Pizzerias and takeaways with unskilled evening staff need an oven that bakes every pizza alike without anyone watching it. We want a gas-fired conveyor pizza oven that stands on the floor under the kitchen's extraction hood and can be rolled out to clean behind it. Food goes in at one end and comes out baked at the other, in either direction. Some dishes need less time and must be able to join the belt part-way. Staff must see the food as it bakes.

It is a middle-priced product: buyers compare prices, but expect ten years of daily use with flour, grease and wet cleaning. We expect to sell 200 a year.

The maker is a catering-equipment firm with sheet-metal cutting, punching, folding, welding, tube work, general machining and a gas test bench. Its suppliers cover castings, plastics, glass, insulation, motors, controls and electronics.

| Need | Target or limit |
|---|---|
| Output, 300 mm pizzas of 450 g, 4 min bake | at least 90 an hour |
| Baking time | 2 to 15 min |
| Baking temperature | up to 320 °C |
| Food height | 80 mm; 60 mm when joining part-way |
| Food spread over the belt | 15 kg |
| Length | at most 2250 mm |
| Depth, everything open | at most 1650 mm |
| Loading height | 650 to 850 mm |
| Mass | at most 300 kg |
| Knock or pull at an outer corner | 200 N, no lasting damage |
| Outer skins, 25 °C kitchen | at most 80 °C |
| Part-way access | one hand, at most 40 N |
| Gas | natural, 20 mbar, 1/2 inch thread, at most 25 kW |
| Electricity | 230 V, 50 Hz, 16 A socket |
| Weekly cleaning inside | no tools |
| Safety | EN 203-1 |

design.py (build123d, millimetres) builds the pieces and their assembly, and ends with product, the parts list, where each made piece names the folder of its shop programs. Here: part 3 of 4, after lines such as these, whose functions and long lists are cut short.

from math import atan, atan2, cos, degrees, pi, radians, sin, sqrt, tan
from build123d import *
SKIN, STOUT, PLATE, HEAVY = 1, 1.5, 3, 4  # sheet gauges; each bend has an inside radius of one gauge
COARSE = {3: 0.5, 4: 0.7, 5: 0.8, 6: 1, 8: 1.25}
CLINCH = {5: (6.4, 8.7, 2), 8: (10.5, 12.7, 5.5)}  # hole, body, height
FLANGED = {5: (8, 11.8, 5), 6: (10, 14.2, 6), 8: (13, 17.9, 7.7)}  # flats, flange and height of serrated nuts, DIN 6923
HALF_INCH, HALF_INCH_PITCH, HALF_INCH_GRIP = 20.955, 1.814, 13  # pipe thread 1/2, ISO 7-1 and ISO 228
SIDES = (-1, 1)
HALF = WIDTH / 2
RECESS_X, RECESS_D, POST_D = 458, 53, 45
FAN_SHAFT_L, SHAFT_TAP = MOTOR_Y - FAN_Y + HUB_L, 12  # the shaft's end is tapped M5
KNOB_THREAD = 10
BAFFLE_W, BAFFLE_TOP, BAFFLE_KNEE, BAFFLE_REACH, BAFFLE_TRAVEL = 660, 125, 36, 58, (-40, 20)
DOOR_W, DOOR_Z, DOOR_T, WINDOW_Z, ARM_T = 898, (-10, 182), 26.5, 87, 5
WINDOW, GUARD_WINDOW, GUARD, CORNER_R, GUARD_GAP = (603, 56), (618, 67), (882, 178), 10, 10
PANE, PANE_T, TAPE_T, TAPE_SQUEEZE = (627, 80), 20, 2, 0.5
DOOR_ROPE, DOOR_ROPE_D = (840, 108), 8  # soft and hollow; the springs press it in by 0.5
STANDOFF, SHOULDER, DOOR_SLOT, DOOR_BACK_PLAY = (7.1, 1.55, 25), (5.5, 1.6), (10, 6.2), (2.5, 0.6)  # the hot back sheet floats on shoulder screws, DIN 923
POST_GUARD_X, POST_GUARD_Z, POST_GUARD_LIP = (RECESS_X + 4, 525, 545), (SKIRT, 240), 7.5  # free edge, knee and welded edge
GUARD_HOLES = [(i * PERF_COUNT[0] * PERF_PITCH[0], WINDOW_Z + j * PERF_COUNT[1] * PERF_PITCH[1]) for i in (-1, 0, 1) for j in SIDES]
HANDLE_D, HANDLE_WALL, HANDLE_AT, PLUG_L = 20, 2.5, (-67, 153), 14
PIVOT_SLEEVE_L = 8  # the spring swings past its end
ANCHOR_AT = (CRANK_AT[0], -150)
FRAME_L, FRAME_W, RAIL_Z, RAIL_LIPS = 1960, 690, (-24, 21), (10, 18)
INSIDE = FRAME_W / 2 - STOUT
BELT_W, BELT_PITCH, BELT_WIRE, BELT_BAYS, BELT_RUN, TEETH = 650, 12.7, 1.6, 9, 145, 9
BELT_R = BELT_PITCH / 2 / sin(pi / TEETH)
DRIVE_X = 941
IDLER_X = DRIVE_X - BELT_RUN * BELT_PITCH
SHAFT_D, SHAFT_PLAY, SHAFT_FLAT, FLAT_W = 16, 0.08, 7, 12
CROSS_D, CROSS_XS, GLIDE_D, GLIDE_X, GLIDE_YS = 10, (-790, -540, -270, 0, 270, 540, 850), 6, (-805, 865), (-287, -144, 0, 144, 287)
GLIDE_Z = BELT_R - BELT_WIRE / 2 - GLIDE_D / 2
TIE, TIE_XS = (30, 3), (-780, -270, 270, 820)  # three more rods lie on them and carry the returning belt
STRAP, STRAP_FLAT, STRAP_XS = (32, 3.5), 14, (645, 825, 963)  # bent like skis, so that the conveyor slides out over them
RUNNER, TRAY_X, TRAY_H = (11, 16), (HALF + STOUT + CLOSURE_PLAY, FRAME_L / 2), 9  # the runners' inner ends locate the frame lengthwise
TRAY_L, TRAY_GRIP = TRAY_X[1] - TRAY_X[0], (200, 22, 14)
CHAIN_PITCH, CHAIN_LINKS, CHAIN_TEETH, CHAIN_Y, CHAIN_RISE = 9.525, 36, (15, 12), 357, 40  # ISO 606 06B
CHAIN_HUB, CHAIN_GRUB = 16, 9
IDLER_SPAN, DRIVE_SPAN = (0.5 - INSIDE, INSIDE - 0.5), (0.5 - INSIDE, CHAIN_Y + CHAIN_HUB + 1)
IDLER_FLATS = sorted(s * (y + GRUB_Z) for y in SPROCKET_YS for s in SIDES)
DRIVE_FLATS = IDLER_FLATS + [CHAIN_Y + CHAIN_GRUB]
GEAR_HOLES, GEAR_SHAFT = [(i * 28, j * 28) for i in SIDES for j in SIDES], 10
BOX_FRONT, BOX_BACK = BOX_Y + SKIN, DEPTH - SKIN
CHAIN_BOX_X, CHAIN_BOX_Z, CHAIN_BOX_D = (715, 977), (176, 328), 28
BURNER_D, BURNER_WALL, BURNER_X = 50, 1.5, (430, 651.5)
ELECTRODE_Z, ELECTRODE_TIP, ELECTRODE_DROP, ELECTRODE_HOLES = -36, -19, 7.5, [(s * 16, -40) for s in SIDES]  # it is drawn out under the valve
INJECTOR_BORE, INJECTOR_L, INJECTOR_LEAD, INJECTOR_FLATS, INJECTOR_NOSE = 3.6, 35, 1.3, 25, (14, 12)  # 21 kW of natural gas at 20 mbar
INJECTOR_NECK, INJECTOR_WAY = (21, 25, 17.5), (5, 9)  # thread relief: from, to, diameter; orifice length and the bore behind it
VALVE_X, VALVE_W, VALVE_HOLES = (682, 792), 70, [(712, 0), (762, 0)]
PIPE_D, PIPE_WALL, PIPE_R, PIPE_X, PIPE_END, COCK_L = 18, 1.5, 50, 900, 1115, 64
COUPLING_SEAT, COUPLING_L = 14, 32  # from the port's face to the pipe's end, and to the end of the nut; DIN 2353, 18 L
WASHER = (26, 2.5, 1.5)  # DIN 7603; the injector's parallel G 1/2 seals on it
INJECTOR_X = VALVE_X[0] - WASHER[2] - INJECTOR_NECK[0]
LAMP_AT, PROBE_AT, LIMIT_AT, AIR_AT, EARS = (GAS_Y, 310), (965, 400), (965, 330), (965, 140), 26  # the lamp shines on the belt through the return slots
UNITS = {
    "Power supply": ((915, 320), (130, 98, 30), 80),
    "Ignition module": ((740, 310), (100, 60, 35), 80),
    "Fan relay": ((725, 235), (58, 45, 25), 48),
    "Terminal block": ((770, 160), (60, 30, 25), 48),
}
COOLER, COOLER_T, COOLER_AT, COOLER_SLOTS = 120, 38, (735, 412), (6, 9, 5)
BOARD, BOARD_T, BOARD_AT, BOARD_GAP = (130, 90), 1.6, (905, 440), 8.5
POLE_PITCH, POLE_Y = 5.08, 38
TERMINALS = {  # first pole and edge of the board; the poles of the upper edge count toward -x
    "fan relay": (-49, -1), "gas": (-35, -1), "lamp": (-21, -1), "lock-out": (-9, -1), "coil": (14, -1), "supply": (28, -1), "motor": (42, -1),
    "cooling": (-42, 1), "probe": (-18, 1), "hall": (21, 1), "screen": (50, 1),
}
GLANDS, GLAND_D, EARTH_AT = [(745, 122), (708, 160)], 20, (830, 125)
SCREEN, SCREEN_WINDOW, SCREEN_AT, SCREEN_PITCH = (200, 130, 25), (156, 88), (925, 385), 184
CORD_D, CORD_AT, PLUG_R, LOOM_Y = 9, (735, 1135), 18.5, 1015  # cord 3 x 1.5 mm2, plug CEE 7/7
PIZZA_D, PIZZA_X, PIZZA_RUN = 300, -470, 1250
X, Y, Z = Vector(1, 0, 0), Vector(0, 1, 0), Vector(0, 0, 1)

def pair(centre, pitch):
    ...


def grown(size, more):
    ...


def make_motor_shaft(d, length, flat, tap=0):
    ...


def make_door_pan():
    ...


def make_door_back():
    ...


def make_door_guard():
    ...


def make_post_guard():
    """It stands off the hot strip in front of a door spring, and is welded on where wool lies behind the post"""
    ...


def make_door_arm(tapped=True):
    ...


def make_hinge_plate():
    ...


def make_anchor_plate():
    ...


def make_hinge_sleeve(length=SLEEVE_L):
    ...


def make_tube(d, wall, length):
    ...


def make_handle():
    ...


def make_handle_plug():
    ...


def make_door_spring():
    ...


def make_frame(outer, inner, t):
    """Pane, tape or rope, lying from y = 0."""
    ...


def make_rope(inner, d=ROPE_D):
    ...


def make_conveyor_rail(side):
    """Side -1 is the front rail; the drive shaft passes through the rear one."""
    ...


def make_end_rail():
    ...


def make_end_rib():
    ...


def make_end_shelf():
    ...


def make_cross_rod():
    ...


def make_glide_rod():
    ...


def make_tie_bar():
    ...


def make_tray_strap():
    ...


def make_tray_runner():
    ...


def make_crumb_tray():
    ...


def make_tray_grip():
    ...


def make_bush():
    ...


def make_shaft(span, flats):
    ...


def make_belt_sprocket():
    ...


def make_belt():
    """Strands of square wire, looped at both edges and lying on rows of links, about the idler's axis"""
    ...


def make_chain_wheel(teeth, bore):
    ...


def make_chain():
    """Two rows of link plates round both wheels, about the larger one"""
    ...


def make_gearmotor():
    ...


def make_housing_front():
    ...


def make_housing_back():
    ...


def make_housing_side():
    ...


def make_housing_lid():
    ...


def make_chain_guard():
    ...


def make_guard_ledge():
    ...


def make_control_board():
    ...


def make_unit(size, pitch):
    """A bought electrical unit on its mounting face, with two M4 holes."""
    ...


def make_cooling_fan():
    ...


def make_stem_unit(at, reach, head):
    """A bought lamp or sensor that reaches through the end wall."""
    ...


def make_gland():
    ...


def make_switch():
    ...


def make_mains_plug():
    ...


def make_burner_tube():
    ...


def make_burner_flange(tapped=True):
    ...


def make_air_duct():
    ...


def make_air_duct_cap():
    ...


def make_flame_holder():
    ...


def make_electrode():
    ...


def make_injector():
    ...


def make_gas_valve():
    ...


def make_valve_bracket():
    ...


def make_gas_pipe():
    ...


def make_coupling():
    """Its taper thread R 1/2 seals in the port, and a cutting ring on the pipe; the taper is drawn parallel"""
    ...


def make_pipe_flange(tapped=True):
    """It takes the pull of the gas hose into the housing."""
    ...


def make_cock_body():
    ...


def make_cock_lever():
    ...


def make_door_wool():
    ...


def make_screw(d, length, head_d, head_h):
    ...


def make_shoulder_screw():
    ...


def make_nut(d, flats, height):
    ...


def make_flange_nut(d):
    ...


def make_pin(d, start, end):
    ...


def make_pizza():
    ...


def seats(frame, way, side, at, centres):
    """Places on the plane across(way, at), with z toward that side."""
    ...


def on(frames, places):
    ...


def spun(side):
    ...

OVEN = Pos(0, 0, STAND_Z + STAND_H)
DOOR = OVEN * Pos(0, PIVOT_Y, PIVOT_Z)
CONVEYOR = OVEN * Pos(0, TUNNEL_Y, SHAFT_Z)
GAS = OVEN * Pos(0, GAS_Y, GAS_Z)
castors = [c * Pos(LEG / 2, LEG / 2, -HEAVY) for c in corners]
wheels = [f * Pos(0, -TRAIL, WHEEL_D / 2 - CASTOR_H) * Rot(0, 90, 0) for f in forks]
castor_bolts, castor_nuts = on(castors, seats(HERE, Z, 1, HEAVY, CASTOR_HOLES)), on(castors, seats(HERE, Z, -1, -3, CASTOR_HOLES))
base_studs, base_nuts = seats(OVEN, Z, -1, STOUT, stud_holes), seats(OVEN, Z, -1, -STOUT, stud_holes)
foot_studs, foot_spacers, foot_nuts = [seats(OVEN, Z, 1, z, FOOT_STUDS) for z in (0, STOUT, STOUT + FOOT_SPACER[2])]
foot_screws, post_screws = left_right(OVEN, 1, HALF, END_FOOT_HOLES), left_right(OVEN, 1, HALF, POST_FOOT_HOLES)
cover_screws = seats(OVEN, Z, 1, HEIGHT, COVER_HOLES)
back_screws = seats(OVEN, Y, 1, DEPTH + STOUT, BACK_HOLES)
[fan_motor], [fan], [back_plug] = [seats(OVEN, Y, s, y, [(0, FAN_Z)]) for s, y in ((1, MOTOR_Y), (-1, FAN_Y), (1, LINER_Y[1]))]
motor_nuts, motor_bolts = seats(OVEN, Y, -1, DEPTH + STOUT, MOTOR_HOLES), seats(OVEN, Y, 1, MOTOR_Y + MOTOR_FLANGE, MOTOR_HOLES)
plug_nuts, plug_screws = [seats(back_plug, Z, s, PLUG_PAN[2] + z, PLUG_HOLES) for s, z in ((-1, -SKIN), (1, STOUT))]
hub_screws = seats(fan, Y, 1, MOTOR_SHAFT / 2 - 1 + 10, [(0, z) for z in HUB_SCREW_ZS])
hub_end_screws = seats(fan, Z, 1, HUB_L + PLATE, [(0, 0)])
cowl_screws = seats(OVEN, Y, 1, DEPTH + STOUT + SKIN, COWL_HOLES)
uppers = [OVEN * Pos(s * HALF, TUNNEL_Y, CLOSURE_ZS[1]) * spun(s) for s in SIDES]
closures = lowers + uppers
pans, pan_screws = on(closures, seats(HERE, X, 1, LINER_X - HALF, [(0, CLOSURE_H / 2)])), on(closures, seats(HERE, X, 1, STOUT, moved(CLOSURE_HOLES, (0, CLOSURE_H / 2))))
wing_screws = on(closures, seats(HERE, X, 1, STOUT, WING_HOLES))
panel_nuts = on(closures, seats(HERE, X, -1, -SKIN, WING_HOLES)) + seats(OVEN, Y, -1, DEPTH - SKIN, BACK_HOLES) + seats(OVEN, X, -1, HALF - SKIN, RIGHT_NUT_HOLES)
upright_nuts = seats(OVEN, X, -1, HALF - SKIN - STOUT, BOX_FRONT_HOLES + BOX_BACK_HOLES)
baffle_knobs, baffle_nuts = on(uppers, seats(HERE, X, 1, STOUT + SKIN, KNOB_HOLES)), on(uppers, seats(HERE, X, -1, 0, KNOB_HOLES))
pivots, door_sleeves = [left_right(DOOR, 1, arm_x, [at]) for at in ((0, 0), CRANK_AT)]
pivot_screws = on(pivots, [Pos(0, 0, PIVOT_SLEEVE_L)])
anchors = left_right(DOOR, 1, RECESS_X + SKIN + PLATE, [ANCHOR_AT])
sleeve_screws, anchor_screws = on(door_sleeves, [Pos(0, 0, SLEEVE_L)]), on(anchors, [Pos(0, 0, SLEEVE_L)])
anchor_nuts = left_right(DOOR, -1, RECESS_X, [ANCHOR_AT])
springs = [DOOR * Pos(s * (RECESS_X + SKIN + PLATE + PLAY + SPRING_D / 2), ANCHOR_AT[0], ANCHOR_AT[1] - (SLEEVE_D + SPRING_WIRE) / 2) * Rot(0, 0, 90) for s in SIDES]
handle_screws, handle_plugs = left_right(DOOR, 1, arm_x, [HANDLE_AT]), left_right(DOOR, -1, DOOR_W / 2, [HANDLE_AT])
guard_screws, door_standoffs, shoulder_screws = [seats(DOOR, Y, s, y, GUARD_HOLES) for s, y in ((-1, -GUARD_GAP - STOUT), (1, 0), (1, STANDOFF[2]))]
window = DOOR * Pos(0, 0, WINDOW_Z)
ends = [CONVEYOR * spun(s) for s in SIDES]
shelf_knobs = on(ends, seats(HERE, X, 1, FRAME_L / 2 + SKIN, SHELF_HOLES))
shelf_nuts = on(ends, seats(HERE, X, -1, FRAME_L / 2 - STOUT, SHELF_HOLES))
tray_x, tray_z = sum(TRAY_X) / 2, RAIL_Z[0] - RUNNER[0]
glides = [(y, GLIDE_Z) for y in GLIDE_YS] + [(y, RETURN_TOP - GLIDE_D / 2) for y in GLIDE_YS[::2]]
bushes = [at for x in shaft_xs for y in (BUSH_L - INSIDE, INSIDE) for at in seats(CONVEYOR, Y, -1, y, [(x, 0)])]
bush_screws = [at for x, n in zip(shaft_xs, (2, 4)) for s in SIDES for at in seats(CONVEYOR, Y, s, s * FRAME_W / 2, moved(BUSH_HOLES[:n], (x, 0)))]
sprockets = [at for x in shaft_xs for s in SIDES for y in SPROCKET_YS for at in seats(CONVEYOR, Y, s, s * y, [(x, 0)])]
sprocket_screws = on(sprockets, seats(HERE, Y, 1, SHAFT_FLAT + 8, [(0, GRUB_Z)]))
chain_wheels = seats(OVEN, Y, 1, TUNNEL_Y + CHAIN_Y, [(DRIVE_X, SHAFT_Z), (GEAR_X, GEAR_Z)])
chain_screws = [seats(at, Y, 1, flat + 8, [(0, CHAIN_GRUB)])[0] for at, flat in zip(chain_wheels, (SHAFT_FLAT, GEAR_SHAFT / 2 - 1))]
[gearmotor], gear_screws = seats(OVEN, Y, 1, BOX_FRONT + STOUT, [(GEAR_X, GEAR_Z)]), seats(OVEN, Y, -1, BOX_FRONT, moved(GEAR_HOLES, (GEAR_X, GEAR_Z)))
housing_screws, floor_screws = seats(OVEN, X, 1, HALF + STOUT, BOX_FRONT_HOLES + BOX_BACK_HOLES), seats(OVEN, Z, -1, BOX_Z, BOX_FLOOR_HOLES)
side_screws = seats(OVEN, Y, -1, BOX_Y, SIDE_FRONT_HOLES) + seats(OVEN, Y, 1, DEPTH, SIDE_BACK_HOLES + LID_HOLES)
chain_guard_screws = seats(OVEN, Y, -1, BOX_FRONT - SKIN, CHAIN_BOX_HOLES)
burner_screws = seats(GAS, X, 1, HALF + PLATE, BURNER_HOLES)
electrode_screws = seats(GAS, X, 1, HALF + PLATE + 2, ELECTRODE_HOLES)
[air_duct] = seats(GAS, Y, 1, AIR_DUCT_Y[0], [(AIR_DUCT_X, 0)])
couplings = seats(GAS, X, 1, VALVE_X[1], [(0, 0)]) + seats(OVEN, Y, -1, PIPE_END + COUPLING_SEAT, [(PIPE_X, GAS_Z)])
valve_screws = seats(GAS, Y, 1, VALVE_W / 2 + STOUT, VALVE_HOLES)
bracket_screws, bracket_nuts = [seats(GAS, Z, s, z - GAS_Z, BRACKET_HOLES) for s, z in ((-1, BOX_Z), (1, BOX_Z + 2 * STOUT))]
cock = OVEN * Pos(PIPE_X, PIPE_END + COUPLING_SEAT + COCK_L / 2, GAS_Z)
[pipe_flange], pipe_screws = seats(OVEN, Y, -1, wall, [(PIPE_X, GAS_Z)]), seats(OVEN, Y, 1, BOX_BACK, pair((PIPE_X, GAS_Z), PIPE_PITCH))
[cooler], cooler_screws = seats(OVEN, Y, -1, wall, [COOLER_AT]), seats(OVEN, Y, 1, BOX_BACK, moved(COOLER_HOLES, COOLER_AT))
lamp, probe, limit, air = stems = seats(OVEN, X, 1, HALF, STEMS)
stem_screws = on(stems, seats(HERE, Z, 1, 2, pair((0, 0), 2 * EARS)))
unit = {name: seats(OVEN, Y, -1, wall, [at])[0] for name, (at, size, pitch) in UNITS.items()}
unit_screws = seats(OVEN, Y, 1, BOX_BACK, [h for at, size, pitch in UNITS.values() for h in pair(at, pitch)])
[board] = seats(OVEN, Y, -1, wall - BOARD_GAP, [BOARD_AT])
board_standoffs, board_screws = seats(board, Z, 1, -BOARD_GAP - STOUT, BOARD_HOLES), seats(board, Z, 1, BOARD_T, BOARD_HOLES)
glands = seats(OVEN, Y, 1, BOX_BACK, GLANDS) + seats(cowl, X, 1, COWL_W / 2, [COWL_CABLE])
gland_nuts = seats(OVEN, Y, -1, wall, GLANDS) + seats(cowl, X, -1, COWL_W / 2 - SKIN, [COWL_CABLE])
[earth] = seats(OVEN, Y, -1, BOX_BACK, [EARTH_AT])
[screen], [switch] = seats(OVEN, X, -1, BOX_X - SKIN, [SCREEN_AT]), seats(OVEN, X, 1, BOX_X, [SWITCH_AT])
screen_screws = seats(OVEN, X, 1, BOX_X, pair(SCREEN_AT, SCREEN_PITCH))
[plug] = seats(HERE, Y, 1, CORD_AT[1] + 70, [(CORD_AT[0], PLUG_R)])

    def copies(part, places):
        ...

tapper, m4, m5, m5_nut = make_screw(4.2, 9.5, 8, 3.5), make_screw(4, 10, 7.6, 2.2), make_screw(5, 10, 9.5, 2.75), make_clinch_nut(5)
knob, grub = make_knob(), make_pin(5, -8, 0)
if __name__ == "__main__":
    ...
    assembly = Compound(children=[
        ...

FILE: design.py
        *copies(m5_nut, baffle_nuts),  # Baffle nut

        DOOR * make_door_pan(),  # Door pan
        DOOR * make_door_back(),  # Door back
        DOOR * make_door_wool(),  # Door wool
        window * Pos(0, STOUT + TAPE_T, 0) * make_frame(PANE, None, PANE_T),  # Window pane
        *copies(make_frame(PANE, grown(WINDOW, 2), TAPE_T + TAPE_SQUEEZE), [window * Pos(0, STOUT + y, 0) for y in (0, TAPE_T + PANE_T - TAPE_SQUEEZE)]),  # Window tape
        window * Pos(0, DOOR_T, 0) * make_rope(DOOR_ROPE, DOOR_ROPE_D),  # Door rope
        DOOR * make_door_guard(),  # Door guard
        *copies(make_tube(8, 1.85, GUARD_GAP), seats(DOOR, Y, -1, 0, GUARD_HOLES)),  # Guard spacer
        *copies(make_screw(4, 20, 7.6, 2.2), guard_screws),  # Guard screw
        *copies(make_tube(*STANDOFF), door_standoffs),  # Door standoff
        *copies(make_shoulder_screw(), shoulder_screws),  # Shoulder screw
        *copies(make_door_arm(), [DOOR * Pos(s * (DOOR_W + ARM_T) / 2, 0, 0) for s in SIDES]),  # Door arm
        *copies(make_handle(), seats(DOOR, X, 1, PLATE - DOOR_W / 2, [HANDLE_AT])),  # Handle
        *copies(make_handle_plug(), handle_plugs),  # Handle plug
        *copies(make_screw(6, 16, 10.5, 3.3), handle_screws),  # Handle screw
        *copies(make_hinge_plate(), [DOOR * Pos(s * (RECESS_X - PLATE / 2), 0, 0) for s in SIDES]),  # Hinge plate
        *copies(make_hinge_sleeve(PIVOT_SLEEVE_L), pivots),  # Pivot sleeve
        *copies(make_screw(5, 12, 9.5, 2.75), pivot_screws),  # Pivot screw
        *copies(make_hinge_sleeve(), door_sleeves + anchors),  # Hinge sleeve
        *copies(make_screw(5, 35, 9.5, 2.75), sleeve_screws),  # Sleeve screw
        *copies(make_screw(5, 40, 9.5, 2.75), anchor_screws),  # Anchor screw
        *copies(make_flange_nut(5), anchor_nuts),  # Anchor nut
        *copies(make_anchor_plate(), [DOOR * Pos(s * (RECESS_X + SKIN + PLATE / 2), *ANCHOR_AT) for s in SIDES]),  # Anchor plate
        *copies(make_door_spring(), springs),  # Door spring
        *copies(make_post_guard(), [OVEN * Pos(0, 0, sum(POST_GUARD_Z) / 2) * Rot(0, 90 - 90 * s, 0) for s in SIDES]),  # Post guard

        CONVEYOR * Pos(0, -FRAME_W / 2, 0) * make_conveyor_rail(-1),  # Front rail
        CONVEYOR * Pos(0, FRAME_W / 2, 0) * make_conveyor_rail(1),  # Rear rail
        *copies(make_end_rail(), on(ends, [Pos(FRAME_L / 2, 0, 0)])),  # End rail
        ends[0] * Pos(FRAME_L / 2 - STOUT, 0, 4) * make_end_rib(),  # End rib
        *copies(make_end_shelf(), on(ends, [Pos(FRAME_L / 2, 0, 0)])),  # End shelf
        *copies(knob, shelf_knobs),  # Shelf knob
        *copies(m5_nut, shelf_nuts),  # Shelf nut
        *copies(make_cross_rod(), seats(CONVEYOR, Y, 1, 0, [(x, GLIDE_Z - (GLIDE_D + CROSS_D) / 2) for x in CROSS_XS])),  # Cross rod
        *copies(make_glide_rod(), [CONVEYOR * Pos(sum(GLIDE_X) / 2, y, z) for y, z in glides]),  # Glide rod
        *copies(make_tie_bar(), [CONVEYOR * Pos(x, 0, RAIL_Z[0] + STOUT + TIE[1] / 2) for x in TIE_XS]),  # Tie bar
        *copies(make_tray_strap(), on(ends, [Pos(x, 0, tray_z) for x in STRAP_XS])),  # Tray strap
        *copies(make_tray_runner(), on(ends, [Pos(tray_x, s * (STOUT - INSIDE), RAIL_Z[0]) * spun(s) for s in SIDES])),  # Tray runner
        *copies(make_crumb_tray(), on(ends, [Pos(tray_x, 0, tray_z + SKIN)])),  # Crumb tray
        *copies(make_tray_grip(), on(ends, [Pos(TRAY_X[1], 0, tray_z + SKIN + TRAY_H)])),  # Tray grip
        *copies(make_bush(), bushes),  # Bush
        *copies(m4, bush_screws),  # Bush screw
        CONVEYOR * Pos(IDLER_X, 0, 0) * Rot(0, 0, 90) * make_shaft(IDLER_SPAN, IDLER_FLATS),  # Idler shaft
        CONVEYOR * Pos(DRIVE_X, 0, 0) * Rot(0, 0, 90) * make_shaft(DRIVE_SPAN, DRIVE_FLATS),  # Drive shaft
        *copies(make_belt_sprocket(), sprockets),  # Belt sprocket
        *copies(grub, sprocket_screws + chain_screws),  # Set screw
        CONVEYOR * Pos(IDLER_X, 0, 0) * make_belt(),  # Belt
        chain_wheels[0] * make_chain_wheel(CHAIN_TEETH[0], SHAFT_D),  # Large chain wheel
        chain_wheels[1] * make_chain_wheel(CHAIN_TEETH[1], GEAR_SHAFT),  # Small chain wheel
        chain_wheels[0] * Rot(0, 0, CHAIN_RISE) * make_chain(),  # Chain
        gearmotor * make_gearmotor(),  # Gearmotor
        gearmotor * make_motor_shaft(GEAR_SHAFT, 24, 20),  # Gearmotor shaft
        *copies(m4, gear_screws),  # Gearmotor screw

        OVEN * make_housing_front(),  # Housing front
        OVEN * make_housing_back(),  # Housing back
        OVEN * make_housing_side(),  # Housing side
        OVEN * make_housing_lid(),  # Housing lid
        OVEN * make_chain_guard(),  # Chain guard
        OVEN * Pos(0, BOX_FRONT, CHAIN_BOX_Z[0]) * make_guard_ledge(),  # Guard ledge
        *copies(m5, housing_screws),  # Housing screw
        *copies(tapper, floor_screws),  # Housing floor screw
        *copies(tapper, side_screws),  # Lid screw
        *copies(tapper, chain_guard_screws),  # Chain guard screw

        *copies(make_burner_tube(), seats(GAS, X, 1, BURNER_X[0], [(0, 0)])),  # Burner tube
        GAS * Pos(HALF, 0, 0) * make_burner_flange(),  # Burner flange
        *copies(make_flame_holder(), seats(GAS, X, -1, BURNER_X[0], [(0, 0)])),  # Flame holder
        air_duct * make_air_duct(),  # Air duct
        air_duct * make_air_duct_cap(),  # Air duct cap
        *copies(m5, burner_screws),  # Burner screw
        GAS * Pos(HALF, 0, 0) * make_electrode(),  # Electrode
        *copies(m4, electrode_screws),  # Electrode screw
        *copies(make_injector(), seats(GAS, X, 1, INJECTOR_X, [(0, 0)])),  # Injector
        *copies(make_tube(*WASHER), seats(GAS, X, -1, VALVE_X[0], [(0, 0)])),  # Injector washer
        GAS * make_gas_valve(),  # Gas valve
        GAS * make_valve_bracket(),  # Valve bracket
        *copies(m4, valve_screws),  # Valve screw
        *copies(m5_nut, bracket_nuts),  # Bracket nut
        *copies(m5, bracket_screws),  # Bracket screw
        GAS * Pos(VALVE_X[1] + COUPLING_SEAT, 0, 0) * make_gas_pipe(),  # Gas pipe
        *copies(make_coupling(), couplings),  # Pipe coupling
        pipe_flange * make_pipe_flange(),  # Pipe flange
        *copies(m4, pipe_screws),  # Pipe screw
        cock * make_cock_body(),  # Gas cock
        cock * make_cock_lever(),  # Cock lever

        lamp * make_stem_unit(LAMP_AT, 72, 30),  # Oven lamp
        probe * make_stem_unit(PROBE_AT, 150, 20),  # Thermocouple
        limit * make_stem_unit(LIMIT_AT, 150, 40),  # Limit thermostat
        air * make_stem_unit(AIR_AT, 70, 40),  # Air pressure switch
        *copies(tapper, stem_screws),  # Sensor screw
        cooler * make_cooling_fan(),  # Cooling fan
        *copies(make_screw(5.5, 13, 10.4, 4.5), cooler_screws),  # Cooling fan screw

        unit["Power supply"] * make_unit(*UNITS["Power supply"][1:]),  # Power supply
        unit["Ignition module"] * make_unit(*UNITS["Ignition module"][1:]),  # Ignition module
        unit["Fan relay"] * make_unit(*UNITS["Fan relay"][1:]),  # Fan relay
        unit["Terminal block"] * make_unit(*UNITS["Terminal block"][1:]),  # Terminal block
        *copies(m4, unit_screws),  # Unit screw
        board * make_control_board(),  # Control board
        *copies(make_tube(4.2, 0.6, 10), board_standoffs),  # Board standoff
        *copies(make_screw(3, 6, 5.6, 2.4), board_screws),  # Board screw
        *copies(make_gland(), glands),  # Cable gland
        *copies(make_nut(GLAND_D, 24, 4), gland_nuts),  # Gland nut
        earth * make_pin(5, 0, 15),  # Earth stud
        earth * Pos(0, 0, STOUT) * make_tube(10, 2.35, 1),  # Earth lug

        earth * Pos(0, 0, STOUT + 1) * make_tube(10, 2.35, 0.6),  # Earth washer
        earth * Pos(0, 0, STOUT + 1.6) * make_nut(5, 8, 4.7),  # Earth nut
        screen * make_unit(SCREEN, SCREEN_PITCH),  # Touchscreen
        *copies(m4, screen_screws),  # Screen screw
        switch * make_switch(),  # Main switch
        plug * make_mains_plug(),  # Mains plug
        CONVEYOR * Pos(PIZZA_X, 0, BELT_R + BELT_WIRE / 2) * make_pizza(),  # Pizza
    ])

    def n(name, *numbers):
        return [f"{name}-{i}" for i in numbers or (1,)]

    def each(name, count):
        return n(name, *range(1, count + 1))

    def ones(*names):
        return [f"{name}-1" for name in names]

    def joined(kind, these, those):
        return [[a, b, kind] for a in these for b in those]

    def paired(kind, these, those):
        return [[a, b, kind] for a, b in zip(these, those)]

    def put(names, way=Z, travel=600):
        return {"put": names, "from": way, "travel": travel}

    def group(name, first, *steps):
        return {"group": name, "steps": [{"put": first}, *steps]}

    def fit(name, places, *numbers, travel=35):
        """Fasteners go in along their own axes."""
        return [put(n(name, i), Plane(places[i - 1]).z_dir, travel) for i in numbers or range(1, len(places) + 1)]

    def made(material, finish, *names):
        return {name: {"folder": name.lower().replace(" ", "_"), "material": material, "finish": finish} for name in names}

    def standard(size, *names):
        return {name: {"bought": size, "finish": "stainless steel"} for name in names}

    def bought(what, finish, material, grams=None, threads=()):
        return {"bought": what, "finish": finish, "material": material, "threads": list(threads)} | ({"grams": grams} if grams else {})

    def thread(d, start, end, male=False, pitch=None):
        return {"male": male, "d": d, "pitch": pitch or COARSE[d], "from": start, "to": end}

    def tapped(centres):
        return [thread(4, (x, y, 0), (x, y, 10)) for x, y in centres]

    def hinge(name, base, at, axis, **more):
        return {"name": name, "type": "hinge", "on": base, "moves": name, "at": at.position, "axis": axis, **more}

    steel, bright, pipe_thread = "stainless steel 304", "stainless steel", HALF_INCH_GRIP + 3
    castor = "swivel castor 125 mm, plate 105 x 80, 200 kg, from a set of four with two total brakes"
    motor, geared = "long-shaft oven fan motor IEC 71 B5, 230 V 250 W 1400 rpm, shaft end tapped M5, with capacitor and thermal cut-out", "gearmotor 24 V DC 12 W 12 rpm 5 Nm, with Hall sensor"
    gas_cock = "gas cock Rp 1/2"
    units = {  # drawn as blocks with two M4 holes, like the touchscreen; the holes in the housing follow the make that is bought
        "Power supply": "enclosed power supply 230 V to 24 V 100 W",
        "Ignition module": "ignition and flame control module 24 V, with lock-out output", "Fan relay": "solid-state relay 230 V 10 A, input 24 V, with cover",
        "Terminal block": "mains terminal block 230 V, 6 poles, with fuse T4A",
    }
    wools = {"Floor": 5900, "Roof": 6500, "Left": 1400, "Right": 1400, "Left post": 440, "Right post": 440, "Sill": 580, "Apron": 75, "Brow": 710,  # grams
             "Back": 2000, "Plug": 560, "Closure": 470, "Door": 280}
    pieces = {
        **made(steel, bright, "Leg", "Long bar", "Side bar", "Left bearer", "Right bearer", "Gusset",
               "Liner deck", "Left liner end", "Right liner end", "Liner front", "Liner back", "Mouth collar", "Fan collar", "Port sleeve",
               "Partition", "Fire box", "Flame tube", "Flame bracket", "Inlet ring", "Finger rack", "Finger ledge",
               "Finger duct", "Guide plate", "Nozzle plate", "Back plug", "Shaft sleeve", "Back rib", "Motor plate", "Fan wheel", "Fan shroud", "Fan hub", "Hub washer",
               "Closure pan", "Lower closure plate", "Upper closure plate", "Baffle",
               "Door pan", "Door back", "Door guard", "Door arm", "Handle", "Handle plug", "Hinge plate", "Anchor plate", "Post guard",
               "Front rail", "Rear rail", "End rail", "End rib", "End shelf", "Cross rod", "Glide rod", "Tie bar", "Tray runner", "Tray strap", "Crumb tray", "Tray grip",
               "Idler shaft", "Drive shaft", "Belt sprocket", "Burner tube", "Burner flange", "Flame holder", "Air duct", "Air duct cap", "Valve bracket", "Gas pipe", "Pipe flange",
               "Base", "Left end panel", "Right end panel", "Upright", "Left post", "Right post", "Sill panel", "Apron", "Brow panel", "Top cover",
               "Back panel", "Motor cowl", "Cowl end", "Housing front", "Housing back", "Housing side", "Housing lid", "Chain guard", "Guard ledge"),
        **made("stainless spring steel 301", bright, "Door spring"), **made("phosphor bronze", "bronze", "Bush", "Pivot sleeve", "Hinge sleeve"),
        **made("brass C360", "brass", "Injector"), **made("FR4", "green plastic", "Control board"),
        **standard("TAPPING 4.2x9.5", "Panel screw", "Post screw", "Cover screw", "Cowl screw", "Closure screw", "Housing floor screw", "Lid screw", "Chain guard screw", "Sensor screw"),
        **standard("ISO7380 M5x10", "Back screw", "Plug screw", "Housing screw", "Burner screw", "Bracket screw"),
        **standard("ISO7380 M4x10", "Bush screw", "Gearmotor screw", "Electrode screw", "Valve screw", "Pipe screw", "Unit screw", "Screen screw"),
        **standard("CLINCH M5", "Panel nut", "Upright nut", "Plug nut", "Baffle nut", "Shelf nut", "Bracket nut"),
        **standard("ISO4017 M8x16", "Castor bolt"), **standard("STUD M6x16", "Base stud"), **standard("ISO4026 M6x10", "Hub set screw"),
        **standard("ISO4026 M5x8", "Set screw"), **standard("ISO7380 M4x20", "Guard screw"), **standard("STANDOFF M4x25", "Door standoff"),
        **standard("ISO7380 M6x16", "Handle screw"), **standard("ISO7380 M5x12", "Pivot screw", "Hub end screw"),
        **standard("ISO7380 M5x35", "Sleeve screw"), **standard("ISO7380 M5x40", "Anchor screw"),
        **standard("STANDOFF M3x10", "Board standoff"), **standard("ISO7045 M3x6", "Board screw"), **standard("STUD M5x15", "Earth stud"), **standard("ISO4032 M5", "Earth nut"),
        **{f"{name} wool": bought("foil-faced stone wool slab for 750 C, cut to size", "#b9a878 paint", "mineral wool", grams) for name, grams in wools.items()},
        **{name: bought(what, "dark grey plastic", "PC V0", 250, tapped(pair((0, 0), UNITS[name][2]))) for name, what in units.items()},
        "Castor plate": bought(castor, "zinc steel", "steel DC01"), "Castor fork": bought(castor, "zinc steel", "steel DC01"),
        "Braked fork": bought(castor, "zinc steel", "steel DC01"), "Castor wheel": bought(castor, "#e6e0dc plastic", "PA6"),
        "Fan motor": bought(motor, "grey paint", "aluminium A380", 6000), "Fan motor shaft": bought(motor, bright, steel, threads=[thread(5, (0, 0, -FAN_SHAFT_L), (0, 0, SHAFT_TAP - FAN_SHAFT_L))]),
        "Gearmotor": bought(geared, "black paint", "aluminium A380", 1300, tapped(GEAR_HOLES)), "Gearmotor shaft": bought(geared, bright, steel),
        **{name: bought(f"serrated flange nut DIN 6923 M{d}", bright, steel, threads=[thread(d, (0, 0, 0), (0, 0, FLANGED[d][2]))])
           for name, d in (("Castor nut", 8), ("Base nut", 6), ("Anchor nut", 5))},
        "Motor bolt": bought("serrated flange bolt DIN 6921 M8x20", bright, steel, threads=[thread(8, (0, 0, 0), (0, 0, -20), True)]),
        "Motor nut": bought("self-clinching nut M8, hardened for stainless sheet", bright, "stainless steel 420", threads=[thread(8, (0, 0, -0.9), (0, 0, CLINCH[8][2]))]),
        "Shoulder screw": bought("shoulder screw DIN 923 M4x1.6", bright, steel, threads=[thread(4, (0, 0, 0), (0, 0, -5), True)]),
        "Wing screw": bought("wing screw DIN 316 M5x10", bright, steel, threads=[thread(5, (0, 0, 0), (0, 0, -KNOB_THREAD), True)]),
        **{name: bought("star knob 24 mm with M5x10 stud", "black plastic", "bakelite", 9, [thread(5, (0, 0, 0), (0, 0, -KNOB_THREAD), True)])
           for name in ("Baffle knob", "Shelf knob")},
        "Window pane": bought("double pane of amber glass-ceramic 627 x 80 x 20", "#e08a48 glass", "glass", 1100),
        "Window tape": bought("glass-fibre glazing tape 10 x 2.5, self-adhesive", "black felt", "glass-fibre felt"),
        **{name: bought("square glass-fibre stove rope 10 mm", "dark grey felt", "glass-fibre felt") for name in ("Mouth rope", "Back rope")},
        "Door rope": bought("soft hollow knitted glass-fibre door rope 8 mm", "dark grey felt", "glass-fibre felt"),
        "Port gasket": bought("glass-fibre needle felt 3 mm, cut to template", "white felt", "glass-fibre felt"),
        "Guard spacer": bought("spacer sleeve 8 x 4.3 x 10", bright, steel), "Foot spacer": bought("spacer sleeve 8 x 6.2 x 2", bright, steel),
        "Belt": bought("wire conveyor belt 650 wide, pitch 12.7, wire 1.6", bright, steel),
        "Chain": bought("roller chain 06B-1, 36 links", "blackened steel", "steel C45", 150),
        **{name: bought(f"chain sprocket 06B, {teeth} teeth, bore {bore}", "blackened steel", "steel C45",
                        threads=[thread(5, (0, bore / 2, CHAIN_GRUB), (0, teeth * CHAIN_PITCH / 2 / pi - 4.5, CHAIN_GRUB))])
           for name, teeth, bore in zip(("Large chain wheel", "Small chain wheel"), CHAIN_TEETH, (SHAFT_D, GEAR_SHAFT))},
        "Electrode": bought("twin spark and flame electrode, on its steel plate", "white ceramic", "ceramic", 70),
        "Injector washer": bought("sealing washer DIN 7603 A 21 x 26 x 1.5", "copper", "copper"),
        "Pipe coupling": bought("cutting-ring coupling DIN 2353, 18 L to taper thread R 1/2", bright, steel,
                                threads=[thread(HALF_INCH, (0, 0, 3), (0, 0, -HALF_INCH_GRIP), True, HALF_INCH_PITCH)]),
        "Gas valve": bought("gas safety and modulating valve Rp 1/2, 24 V 12 W", "aluminium", "aluminium A380", 900,
                            [thread(HALF_INCH, (x, 0, 0), (x - s * pipe_thread, 0, 0), pitch=HALF_INCH_PITCH) for x, s in zip(VALVE_X, SIDES)]
                            + [thread(4, (x, VALVE_W / 2, z), (x, VALVE_W / 2 - 10, z)) for x, z in VALVE_HOLES]),
        "Gas cock": bought(gas_cock, "brass", "brass CW617N",
                           threads=[thread(HALF_INCH, (0, s * COCK_L / 2, 0), (0, s * (COCK_L / 2 - pipe_thread), 0), pitch=HALF_INCH_PITCH) for s in SIDES]),
        "Cock lever": bought(gas_cock, "yellow paint", "brass CW617N"),
        "Oven lamp": bought("oven lamp 24 V 20 W halogen, in its holder, for 400 C", "#ffb060 glass", "glass", 120),
        "Thermocouple": bought("type K thermocouple, 6 x 150, insulated tip", bright, steel, 80),
        "Limit thermostat": bought("stem limit thermostat 400 C, thermal cut-out with manual reset", bright, steel, 150),
        "Air pressure switch": bought("air pressure switch 30 Pa, with pick-up tube", bright, steel, 120),
        "Cooling fan": bought("fan 120 x 120 x 38, 24 V 5 W", "black plastic", "PBT-GF30 V0", 250), **standard("TAPPING 5.5x13", "Cooling fan screw"),
        "Cable gland": bought("cable gland M20x1.5", "grey plastic", "PA6", threads=[thread(GLAND_D, (0, 0, 0), (0, 0, -9), True, 1.5)]),
        "Gland nut": bought("gland lock nut M20x1.5", "grey plastic", "PA6", threads=[thread(GLAND_D, (0, 0, 0), (0, 0, 4), pitch=1.5)]),
        "Earth lug": bought("ring terminal M5", "brass", "brass C260"), "Earth washer": bought("toothed lock washer DIN 6798 A5.3", bright, steel),
        "Touchscreen": bought("7 inch touchscreen 24 V 6 W, serial", "black glass", "PC V0", 500, tapped(pair((0, 0), SCREEN_PITCH))),
        "Main switch": bought("snap-in rocker switch 22 x 30, 2 poles, 250 V 16 A", "black plastic", "PA6 V0", 15),
        "Mains plug": bought("mains plug CEE 7/7, 250 V 16 A, moulded on its cord", "black plastic", "PVC", 45),
        "Pizza": bought("pizza 300 mm", "#d9a050 paint", "dough", 450) | {"prop": True},
    }
    for piece in pieces.values():  # self-clinching nuts, studs and standoffs are the hardened kind, made for stainless sheet
        if piece.get("bought", "").startswith(("CLINCH", "STUD", "STANDOFF")):
            piece["material"] = "stainless steel 420"
    pieces["Injector"]["threads"] = [thread(HALF_INCH, (0, 0, INJECTOR_NECK[1]), (0, 0, INJECTOR_L), True, HALF_INCH_PITCH)]

    fork_names = ["Castor fork-1", "Braked fork-1", "Braked fork-2", "Castor fork-2"]
    clamps = [f"knob {i}" for i in range(1, 5)]
    bodies = {
        "frame": ["Leg-1"],
        "door": ones("Door pan", "Door back", "Door wool", "Window pane", "Door rope", "Door guard", "Handle") + each("Window tape", 2) + each("Guard spacer", 6)
        + each("Guard screw", 6) + each("Door standoff", 6) + each("Shoulder screw", 6) + each("Door arm", 2) + each("Handle plug", 2) + each("Handle screw", 2)
        + each("Pivot sleeve", 2) + each("Pivot screw", 2) + each("Hinge sleeve", 2) + each("Sleeve screw", 2),
        "fan": ones("Fan motor shaft", "Fan wheel", "Fan shroud", "Fan hub", "Hub washer", "Hub end screw") + each("Hub set screw", 2),
        "gearmotor": ones("Gearmotor shaft", "Small chain wheel") + n("Set screw", 10),
        "drive": ones("Drive shaft", "Large chain wheel") + n("Belt sprocket", 5, 6, 7, 8) + n("Set screw", 5, 6, 7, 8, 9),
        "idler": ones("Idler shaft") + each("Belt sprocket", 4) + each("Set screw", 4),
        "cock": ones("Cock lever"), "pizza": ones("Pizza"),
        **{f"baffle {i}": n("Baffle", i) for i in (1, 2)}, **{f"tray {i}": n("Crumb tray", i) + n("Tray grip", i) for i in (1, 2)},
        **{name: [copy] for name, copy in zip(clamps, each("Baffle knob", 4))},
        **{f"swivel {i}": [name] for i, name in enumerate(fork_names, 1)}, **{f"wheel {i}": n("Castor wheel", i) for i in range(1, 5)},
    }
    joints = [
        hinge("door", "frame", DOOR, X, range=[0, 90]),
        hinge("fan", "frame", fan, Y), hinge("gearmotor", "frame", chain_wheels[1], Y), hinge("drive", "frame", chain_wheels[0], Y),
        hinge("idler", "frame", CONVEYOR * Pos(IDLER_X, 0, 0), Y),  # it also slides 40 in the rails to tension the belt, and is drawn clamped
        hinge("cock", "frame", cock, Z, range=[0, 90], holds_by=ones("Cock lever", "Gas cock")),
        {**hinge("pizza", "frame", CONVEYOR * Pos(PIZZA_X, 0, BELT_R), X), "type": "slide", "range": [0, PIZZA_RUN], "loose": True},  # the belt carries it
        *[{**hinge(name, "frame", at, Plane(at).z_dir), "type": "screw", "pitch": COARSE[5], "range": [0, 360 * KNOB_THREAD / COARSE[5]], "comes_out": True} for name, at in zip(clamps, baffle_knobs)],
        *[{**hinge(f"baffle {i}", "frame", uppers[i - 1], Z), "type": "slide", "range": BAFFLE_TRAVEL, "after": dict.fromkeys(clamps[2 * i - 2:2 * i], 360),
           "holds_by": n("Baffle knob", 2 * i) + n("Baffle", i)} for i in (1, 2)],
        *[{**hinge(f"tray {i}", "frame", ends[i - 1] * Pos(tray_x, 0, tray_z), X * s), "type": "slide", "range": [0, TRAY_L], "comes_out": True} for i, s in zip((1, 2), SIDES)],
        *[hinge(f"swivel {i}", "frame", at, Z) for i, at in enumerate(castors, 1)],
        *[hinge(f"wheel {i}", f"swivel {i}", at, Plane(at).z_dir) for i, at in enumerate(wheels, 1)],
    ]

    legs, decks, liner_ends, rails = each("Leg", 4), each("Liner deck", 2), ones("Left liner end", "Right liner end"), ones("Front rail", "Rear rail")
    posts, end_panels = ones("Left post", "Right post"), ones("Left end panel", "Right end panel")
    plates = each("Lower closure plate", 2) + each("Upper closure plate", 2)
    ducts, guides, nozzles = each("Finger duct", 8), each("Guide plate", 8), each("Nozzle plate", 8)
    end_nuts = [[i for i, at in enumerate(panel_nuts, 1) if at.position.X * s > 0] for s in SIDES]
    twice = lambda names: [name for name in names for _ in SIDES]
    # What is called pressed is self-clinching, and locks in the sheet by its undercut
    # Set screws and the screws of door, bushes and gearmotor also take threadlocker, all three screws of the fan hub a ceramic one for 400 C, and taper threads gas sealant
    joins = [  # the welds are TIG, stitched on the skins; the corners of closures and plug are welded shut; cut edges are deburred
        *paired("weld", twice(each("Long bar", 4)), legs * 2),
        *paired("weld", twice(each("Side bar", 2) + ones("Left bearer", "Right bearer")), n("Leg", 1, 4, 2, 3) * 2),
        *paired("weld", each("Gusset", 4), legs), *paired("weld", each("Gusset", 4), twice(each("Long bar", 2))),
        *paired("weld", each("Gusset", 4), n("Side bar", 1, 2, 2, 1)),
        *joined("press", each("Base stud", 10), ones("Base")),
        *joined("weld", liner_ends, decks + ones("Liner front", "Liner back", "Partition", "Fire box")),
        *joined("weld", decks, ones("Liner front", "Liner back", "Partition")), *paired("weld", each("Mouth collar", 4), twice(liner_ends)),
        *joined("weld", each("Fan collar", 2), ones("Liner back")), *joined("weld", ones("Port sleeve"), end_panels[1:]),
        *joined("weld", ones("Partition", "Inlet ring") + each("Flame bracket", 2), ones("Fire box")), *joined("weld", ones("Flame tube"), n("Flame bracket", 2)),
        *joined("weld", each("Finger rack", 3), ones("Liner front")), *joined("weld", each("Finger ledge", 3), ones("Partition")),
        *joined("rests", ducts[:4], ones("Finger rack", "Finger ledge")), *joined("rests", nozzles[4:], n("Finger rack", 3) + n("Finger ledge", 2)),
        *paired("rests", guides, ducts[:4] + nozzles[4:]), *paired("rests", nozzles[:4] + ducts[4:], guides), *joined("weld", ones("Apron"), ones("Sill panel")),
        *joined("weld", posts, ones("Sill panel", "Brow panel")), *paired("weld", each("Hinge plate", 2), posts), *paired("weld", each("Anchor plate", 2), posts), *paired("weld", each("Post guard", 2), posts),
        *[join for nuts, panel in zip(end_nuts, end_panels) for join in joined("press", n("Panel nut", *nuts), [panel])],
        *joined("weld", each("Upright", 2), end_panels[1:]), *paired("press", each("Upright nut", 6), n("Upright", 1, 1, 1, 2, 2, 2)),
        *paired("press", each("Baffle nut", 4), twice(plates[2:])),
        *joined("weld", ones("Back panel"), ones("Motor plate") + each("Back rib", 2)), *joined("weld", ones("Motor plate"), each("Back rib", 2)),
        *joined("weld", ones("Shaft sleeve"), ones("Back plug")), *joined("press", each("Plug nut", 4), ones("Back plug")), *joined("press", each("Motor nut", 4), ones("Motor plate")),
        *joined("weld", ones("Fan hub", "Fan shroud"), ones("Fan wheel")), *joined("weld", each("Cowl end", 2), ones("Motor cowl")),
        *joined("weld", each("Door arm", 2), ones("Door pan")), *joined("weld", each("Handle plug", 2), ones("Handle")),
        *joined("press", each("Door standoff", 6), ones("Door pan")),
        *paired("glue", ones("Door rope", "Back rope", "Port gasket") + each("Mouth rope", 2), ones("Door back", "Back plug", "Right liner end") + end_panels),  # stove cement
        *paired("glue", each("Window tape", 2), ones("Door pan", "Door back")),
        *joined("weld", rails, each("End rail", 2) + each("Cross rod", 7) + each("Tie bar", 4)), *joined("weld", each("Glide rod", 5), each("Cross rod", 7)),
        *joined("weld", n("Glide rod", 6, 7, 8), each("Tie bar", 4)),
        *paired("weld", each("Tray runner", 4), rails + rails[::-1]), *joined("weld", n("Tray runner", 1, 2), n("Tray strap", 1, 2, 3)),
        *joined("weld", n("Tray runner", 3, 4), n("Tray strap", 4, 5, 6)), *joined("weld", ones("End rib"), ones("End rail")),
        *paired("weld", each("Tray grip", 2), each("Crumb tray", 2)),
        *paired("press", each("Shelf nut", 4), twice(each("End rail", 2))), *joined("rests", rails, each("Closure pan", 2)),
        *joined("rests", ones("Floor wool", "Sill wool", "Left post wool", "Right post wool"), ones("Base")), *joined("rests", ones("Roof wool"), decks[1:]),
        *joined("rests", ones("Apron wool"), ones("Sill panel")),
        *joined("weld", ones("Gas pipe"), ones("Pipe flange")), *joined("crimp", each("Pipe coupling", 2), ones("Gas pipe")),
        *joined("weld", ones("Burner tube"), ones("Burner flange", "Flame holder", "Air duct")), *joined("weld", ones("Air duct cap"), ones("Air duct")),
        *joined("weld", ones("Housing front"), ones("Guard ledge")), *joined("press", each("Bracket nut", 2), ones("Valve bracket")),
        *joined("press", each("Board standoff", 6) + ones("Earth stud"), ones("Housing back")), *joined("snap", ones("Main switch"), ones("Housing side")),
    ]

    both_ends, round_the_guard = list(zip((1, 2), SIDES)), [X * 62, Y * -30, X * 500]
    order = [
        {"put": legs}, put(n("Long bar", 1, 3), -Y), put(n("Long bar", 2, 4), Y),
        put(ones("Side bar", "Left bearer"), -X), put(n("Side bar", 2) + ones("Right bearer"), X), put(each("Gusset", 4), -Z),
        *[put(n("Castor plate", i) + [name] + n("Castor wheel", i), -Z, 200) for i, name in enumerate(fork_names, 1)],
        *fit("Castor bolt", castor_bolts),
        *[{"put": n("Castor nut", i), "path": [Z * -9.1, (at.position - castors[(i - 1) // 4].position).cross(Z).cross(-Z) * 3, Z * -200]} for i, at in enumerate(castor_nuts, 1)],

        group("base", ones("Base"), put(each("Base stud", 4), Z, 30), put(n("Base stud", *range(5, 11)), -Z, 30)), put(["@base"]),
        *[{"put": n("Base nut", 2 * i - 1, 2 * i), "path": [Z * -20, X * -150 * s, Z * -500]} for i, s in both_ends],
        group("fire box", ones("Fire box"), put(ones("Inlet ring"), Y), put(n("Flame bracket", 1), X), put(n("Flame bracket", 2), X), put(ones("Flame tube"), X)),
        group("partition", ones("Partition"), put(each("Finger ledge", 3), -Y), put(["@fire box"], Y)), group("liner front", ones("Liner front"), put(each("Finger rack", 3), Y)),
        group("liner back", ones("Liner back"), put(n("Fan collar", 1), Y), put(n("Fan collar", 2), Y)),
        group("chamber", ones("Liner deck"), put(["@partition"]), put(n("Liner deck", 2)), put(liner_ends[:1], -X), put(liner_ends[1:], X), put(["@liner front"], -Y),
              put(["@liner back"], Y), *[put(n("Mouth collar", 2 * i - k), X * s) for i, s in both_ends for k in (1, 0)]),
        put(["@chamber"]), put(each("Foot spacer", 6), Z, 20), *fit("Base nut", base_nuts + foot_nuts, *range(5, 11), travel=20),
        put(ones("Floor wool"), -Y, 1200), put(ones("Port gasket"), X), put(ones("Left wool"), -X), put(ones("Right wool"), X), put(ones("Back wool"), Y),
        *[step for i, s in both_ends for step in (
            group(f"end {i}", [end_panels[i - 1]], *[put(ones("Port sleeve"), -X), put(each("Upright", 2), -X), *fit("Upright nut", upright_nuts)] * (s > 0),
                  *fit("Panel nut", panel_nuts, *end_nuts[i - 1]), put(n("Mouth rope", i), X * -s)),
            put([f"@end {i}"], X * s))],
        *fit("Panel screw", foot_screws),

        group("door back", ones("Door back"), put(ones("Door rope"), Y)),
        group("handle", ones("Handle"), put(n("Handle plug", 1), -X), put(n("Handle plug", 2), X)),
        group("door", ones("Door pan"), put(n("Door arm", 1), -X), put(n("Door arm", 2), X), put(each("Door standoff", 6), -Y),
              *[put([name], Y) for name in ("Door wool-1", "Window tape-1", "Window pane-1", "Window tape-2", "@door back")], *fit("Shoulder screw", shoulder_screws),
              put(each("Guard spacer", 6), -Y), put(ones("Door guard"), Z), *fit("Guard screw", guard_screws), put(["@handle"]), *fit("Handle screw", handle_screws)),
        group("front", ones("Sill panel"), put(ones("Apron")), put(posts[:1], -X), put(posts[1:], X), put(ones("Brow panel")), put(each("Hinge plate", 2), -Y),
              put(each("Anchor plate", 2), Y), put(each("Post guard", 2), -Y), put(["@door"], -Y), *fit("Pivot sleeve", pivots), *fit("Pivot screw", pivot_screws),
              put(each("Door spring", 2), Y), *fit("Hinge sleeve", door_sleeves + anchors),  # the springs are stretched on
              *fit("Sleeve screw", sleeve_screws, travel=45), *fit("Anchor screw", anchor_screws, travel=45), *fit("Anchor nut", anchor_nuts),
              put(ones("Left post wool", "Right post wool", "Sill wool", "Apron wool", "Brow wool"), Y)),

        put(["@front"], -Y), *fit("Post screw", post_screws), put(ones("Roof wool")), put(ones("Top cover")), *fit("Cover screw", cover_screws),

        group("fan wheel", ones("Fan wheel"), put(ones("Fan hub", "Fan shroud"), -Y)),
        group("plug", ones("Back plug"), *fit("Plug nut", plug_nuts), put(ones("Shaft sleeve"), Y), put(ones("Plug wool"), Y)),
        group("back wall", ones("Back panel"), put(each("Back rib", 2), Y), put(ones("Motor plate"), Y), *fit("Motor nut", motor_nuts),
              put(["@plug"], -Y), *fit("Plug screw", plug_screws), put(ones("Back rope"), -Y), put(ones("Fan motor", "Fan motor shaft"), Y),
              *[{"put": n("Motor bolt", i), "path": [Y * 22, X * 100 * s]} for i, s in enumerate((1, -1, -1, 1), 1)],
              put(["@fan wheel"], -Y), *fit("Hub set screw", hub_screws, travel=15),
              put(ones("Hub washer"), -Y), *fit("Hub end screw", hub_end_screws)),
        put(["@back wall"], Y), *fit("Back screw", back_screws),
        group("cowl", ones("Motor cowl"), put(n("Cowl end", 1), -Z), put(n("Cowl end", 2)), *fit("Cable gland", glands, 3), *fit("Gland nut", gland_nuts, 3)),
        put(["@cowl"], Y), *fit("Cowl screw", cowl_screws),

        group("housing", ones("Housing front"), put(ones("Guard ledge"), -Y)), put(["@housing"], X), *fit("Housing screw", housing_screws, 1, 2, 3),
        group("burner", ones("Burner tube"), put(ones("Burner flange"), X), put(ones("Flame holder"), -X), put(ones("Air duct"), X), put(ones("Air duct cap"), -Y)),
        put(["@burner"], X, 700), *fit("Burner screw", burner_screws),
        put(ones("Oven lamp", "Thermocouple", "Limit thermostat", "Air pressure switch"), X), *fit("Sensor screw", stem_screws),
        group("pipe", ones("Gas pipe"), put(ones("Pipe flange"), Y)), group("bracket", ones("Valve bracket"), *fit("Bracket nut", bracket_nuts)),
        group("gas train", ones("Gas valve"), put(ones("Injector washer"), -X), put(ones("Injector"), -X), put(ones("Pipe coupling"), X), put(["@pipe"], X),
              put(["@bracket"], Y), *fit("Valve screw", valve_screws)),
        put(["@gas train"], X), *fit("Bracket screw", bracket_screws),
        put(ones("Gearmotor", "Gearmotor shaft"), Y), *fit("Gearmotor screw", gear_screws), put(ones("Small chain wheel"), -Y, 60), *fit("Set screw", sprocket_screws + chain_screws, 10),
        group("housing back", ones("Housing back"), put(each("Board standoff", 6) + ones("Earth stud"), Y, 30), *fit("Cable gland", glands, 1, 2), *fit("Gland nut", gland_nuts, 1, 2),
              *[put([name], -Y) for name in ones("Earth lug", "Earth washer", "Earth nut")], put(ones("Control board", "Cooling fan", *UNITS), -Y),
              *fit("Unit screw", unit_screws), *fit("Cooling fan screw", cooler_screws), *fit("Board screw", board_screws)),
        put(["@housing back"], Y), *fit("Housing screw", housing_screws, 4, 5, 6), *fit("Housing floor screw", floor_screws), *fit("Pipe screw", pipe_screws),
        put(n("Pipe coupling", 2), Y), put(ones("Gas cock", "Cock lever"), Y),
        {"put": ones("Electrode"), "path": [Z * -ELECTRODE_DROP, X * 218, Z * -5, X * 400]}, *fit("Electrode screw", electrode_screws),
        group("housing side", ones("Housing side"), put(ones("Touchscreen"), -X), *fit("Screen screw", screen_screws), put(ones("Main switch"), X)),
        put(["@housing side"], X), put(ones("Housing lid")), *fit("Lid screw", side_screws),

        *[group(f"finger {i}", [low], put([middle]), put([top])) for i, (low, middle, top) in enumerate(zip(ducts[:4] + nozzles[4:], guides, nozzles[:4] + ducts[4:]), 1)],
        *[put([f"@finger {i + k}"], X * s, 1100) for k in (0, 4) for i, s in ((2, -1), (1, -1), (3, 1), (4, 1))],
        *[group(f"plate {i}", [plates[i - 1]], *fit("Baffle nut", baffle_nuts, 2 * i - 5, 2 * i - 4)) for i in (3, 4)],
        *[group(f"closure {i}", n("Closure pan", i), put(n("Closure wool", i), Plane(at).x_dir), put([f"@plate {i}" if i > 2 else plates[i - 1]], Plane(at).x_dir),
                *fit("Closure screw", pan_screws, *range(4 * i - 3, 4 * i + 1))) for i, at in enumerate(closures, 1)],
        put(["@closure 1"], -X), {"put": ["@closure 2"], "path": round_the_guard}, *fit("Wing screw", wing_screws, 1, 2, 3, 4),
        group("idler", ones("Idler shaft"), *[put(n("Belt sprocket", i), Y * s) for i, s in ((2, -1), (1, -1), (4, 1), (3, 1))], *fit("Set screw", sprocket_screws, 1, 2, 3, 4),
              put(n("Bush", 1), -Y), put(n("Bush", 2), Y)),
        *[group(f"end rail {i}", n("End rail", i), *fit("Shelf nut", shelf_nuts, 2 * i - 1, 2 * i), *[put(ones("End rib"), X)] * (i == 1)) for i in (1, 2)],
        group("conveyor", rails[:1], put(each("Tie bar", 4), Y), put(n("Glide rod", 6, 7, 8)), put(each("Cross rod", 7), Y), put(rails[1:], Y), put(each("Glide rod", 5)),
              put(each("Tray runner", 4), -Z), put(each("Tray strap", 6), -Z), put(["@idler"], -X), put(n("Bush", 3, 4), X), *fit("Bush screw", bush_screws),
              put(["@end rail 1"], -X), put(["@end rail 2"], X),
              put(n("Belt sprocket", 5, 6, 7, 8)), put(ones("Drive shaft"), Y, 800), put(ones("Large chain wheel"), Y),
              *fit("Set screw", sprocket_screws + chain_screws, 5, 6, 7, 8, 9), {"put": ones("Belt"), "in_place": "threaded"}),
        {"put": ["@conveyor"], "path": [Z * 16, X * 2100]}, {"put": ones("Chain"), "in_place": "wound"},  # laid on and closed with its connecting link
        {"put": ones("Chain guard"), "path": [Z * 58, Y * -70, Z * 400]}, *fit("Chain guard screw", chain_guard_screws),
        put(["@closure 3"], -X), {"put": ["@closure 4"], "path": round_the_guard},
        *[step for i, s in both_ends for step in (put(n("Baffle", i), X * s), put(n("End shelf", i), X * s),
                                                     group(f"tray {i}", n("Crumb tray", i), put(n("Tray grip", i), X * s)), put([f"@tray {i}"], X * s))],
        *fit("Wing screw", wing_screws, 5, 6, 7, 8), *fit("Baffle knob", baffle_knobs), *fit("Shelf knob", shelf_knobs), put(ones("Mains plug"), Y, 100),
        {"put": ones("Pizza"), "path": [Z * 5, X * -700]},
    ]

    # Wiring: a row of terminals is its first pole, the step to the next, and the way that wires leave it
    def row(place, at, step=X * 8, out=Z):
        origin = (place * Pos(at)).position
        return origin, *[(place * Pos(Vector(at) + v)).position - origin for v in (step, out)]

    def on_unit(name, u, v):
        return row(unit[name], (u, v, UNITS[name][1][2]))

    def on_board(name, pole=0):
        x, edge = TERMINALS[name]
        return row(board, (x - edge * pole * POLE_PITCH, edge * POLE_Y, BOARD_T + 4), X * -edge * POLE_PITCH, Y * edge)

    def on_stem(place, head, u=-4):
        return row(place, (u, 0, head))

    def body(*at):
        return (OVEN * Pos(at)).position

    def cable(d, finish, *points):
        ways = [(b - a).normalized() for a, b in zip(points[:1] + points, points[1:] + points[-1:])]
        return {"d": d, "finish": finish, "through": [["frame", at, way] for at, way in zip(points, ways)]}

    def leads(colours, start, end, *via, d=2.4):
        def tail(first, step, out, i):
            return first + step * i, first + step * i + out * 10
        return [cable(d, f"{colour} plastic", *tail(*start, i), *[at + Vector(3, 0, 3) * i for at in via], *tail(*end, i)[::-1]) for i, colour in enumerate(colours)]

    def loom(*points):
        return [body(x, LOOM_Y, z) for x, z in points]

    mains, dc, pe = ("brown", "blue"), ("red", "black"), ("green",)  # earth leads are green and yellow
    cord_in, motor_out = [on_unit("Terminal block", u, -8)[0] for u in (0, -20)]
    lug, switch_in, switch_out = row(earth, (0, 5, STOUT + 0.5), out=Y + Z), row(switch, (-5, -8, -20), X * 10, -Z), row(switch, (-5, 8, -20), X * 10, -Z)
    coils = [row(GAS, (x - 4, 0, 75)) for x, _ in pair((sum(VALVE_X) / 2, 0), 50)]
    through = lambda gland: [(gland * Pos(0, 0, z)).position for z in (-25, -9, 27, 40)]

    cables = [  # the first two have three cores each, and the mains cord, 2 m long, is drawn short
        cable(CORD_D, "black rubber", cord_in, cord_in - Y * 20, *through(glands[0]), body(*CORD_AT, 70), Vector(*CORD_AT, 300), Vector(*CORD_AT, 70), plug.position - Y * 20, plug.position),
        cable(CORD_D, "black rubber", motor_out, motor_out - Y * 20, *through(glands[1]), body(620, 1135, 180), body(350, 1122, 186), *through(glands[2])[::-1],
              body(150, 1170, 230), (fan_motor * Pos(-105, 0, 105)).position),
        *leads(pe, on_unit("Terminal block", 22, -8), lug), *leads(pe, lug, on_unit("Power supply", -39, -35), *loom((850, 200))),
        *leads(mains, on_unit("Terminal block", 10, 8), switch_in, *loom((830, 190), (880, 250))),
        *leads(mains, switch_out, on_unit("Power supply", -55, -35), *loom((900, 290))), *leads(mains[:1], on_unit("Power supply", -55, -35), on_unit("Fan relay", 18, 12)),
        *leads(mains[:1], on_unit("Fan relay", 18, -12), on_unit("Terminal block", -22, 8)), *leads(mains[1:], on_unit("Power supply", -47, -35), on_unit("Terminal block", -14, 8)),
        *leads(dc, on_unit("Power supply", 24, 35), on_board("supply"), body(935, 1040, 376)),
        *leads(dc, on_board("fan relay"), on_unit("Fan relay", -18, 12), *loom((825, 365), (720, 265))),
        *leads(dc[:1], on_board("gas"), on_stem(air, 40), *loom((830, 350), (710, 170))),  # no flame without air, nor above 400 C
        *leads(dc[:1], on_stem(air, 40, 4), on_stem(limit, 40), body(695, 965, 170), body(695, 965, 260)), *leads(dc[:1], on_stem(limit, 40, 4), on_unit("Ignition module", -35, 18)),
        *leads(dc[1:], on_unit("Ignition module", 35, 18), on_board("gas", 1), *loom((840, 355))),
        *leads(("yellow",), on_unit("Ignition module", 15, 18), on_board("lock-out"), *loom((852, 365))),
        *leads(dc, on_unit("Ignition module", -4, -18), coils[0]), *leads(dc, on_board("coil"), coils[1], *loom((890, 375))),
        *leads(("white", "white"), on_unit("Ignition module", -40, -18), row(GAS, (HALF + 22, -4, ELECTRODE_Z), Y * 8, X), body(695, 940, 168), body(672, 885, 168)),
        *leads(pe, on_unit("Ignition module", 40, -18), lug, *loom((815, 200))),  # spark and flame current return through the burner
        *leads(dc, on_board("lamp"), on_stem(lamp, 30), *loom((850, 380))), *leads(dc, on_board("cooling"), row(cooler, (46, 42, COOLER_T)), *loom((830, 495))),
        *leads(("green", "white"), on_board("probe"), on_stem(probe, 20), *loom((860, 500)), d=1.6),
        *leads(dc, on_board("motor"), row(gearmotor, (-4, -12, 125)), *loom((930, 380))),
        *leads(dc + ("yellow",), on_board("hall"), row(gearmotor, (-8, 12, 125)), *loom((910, 495)), d=1.6),
        *leads(dc + ("yellow", "white"), on_board("screen"), row(screen, (-12, 45, SCREEN[2])), *loom((950, 495)), d=1.6),
    ]
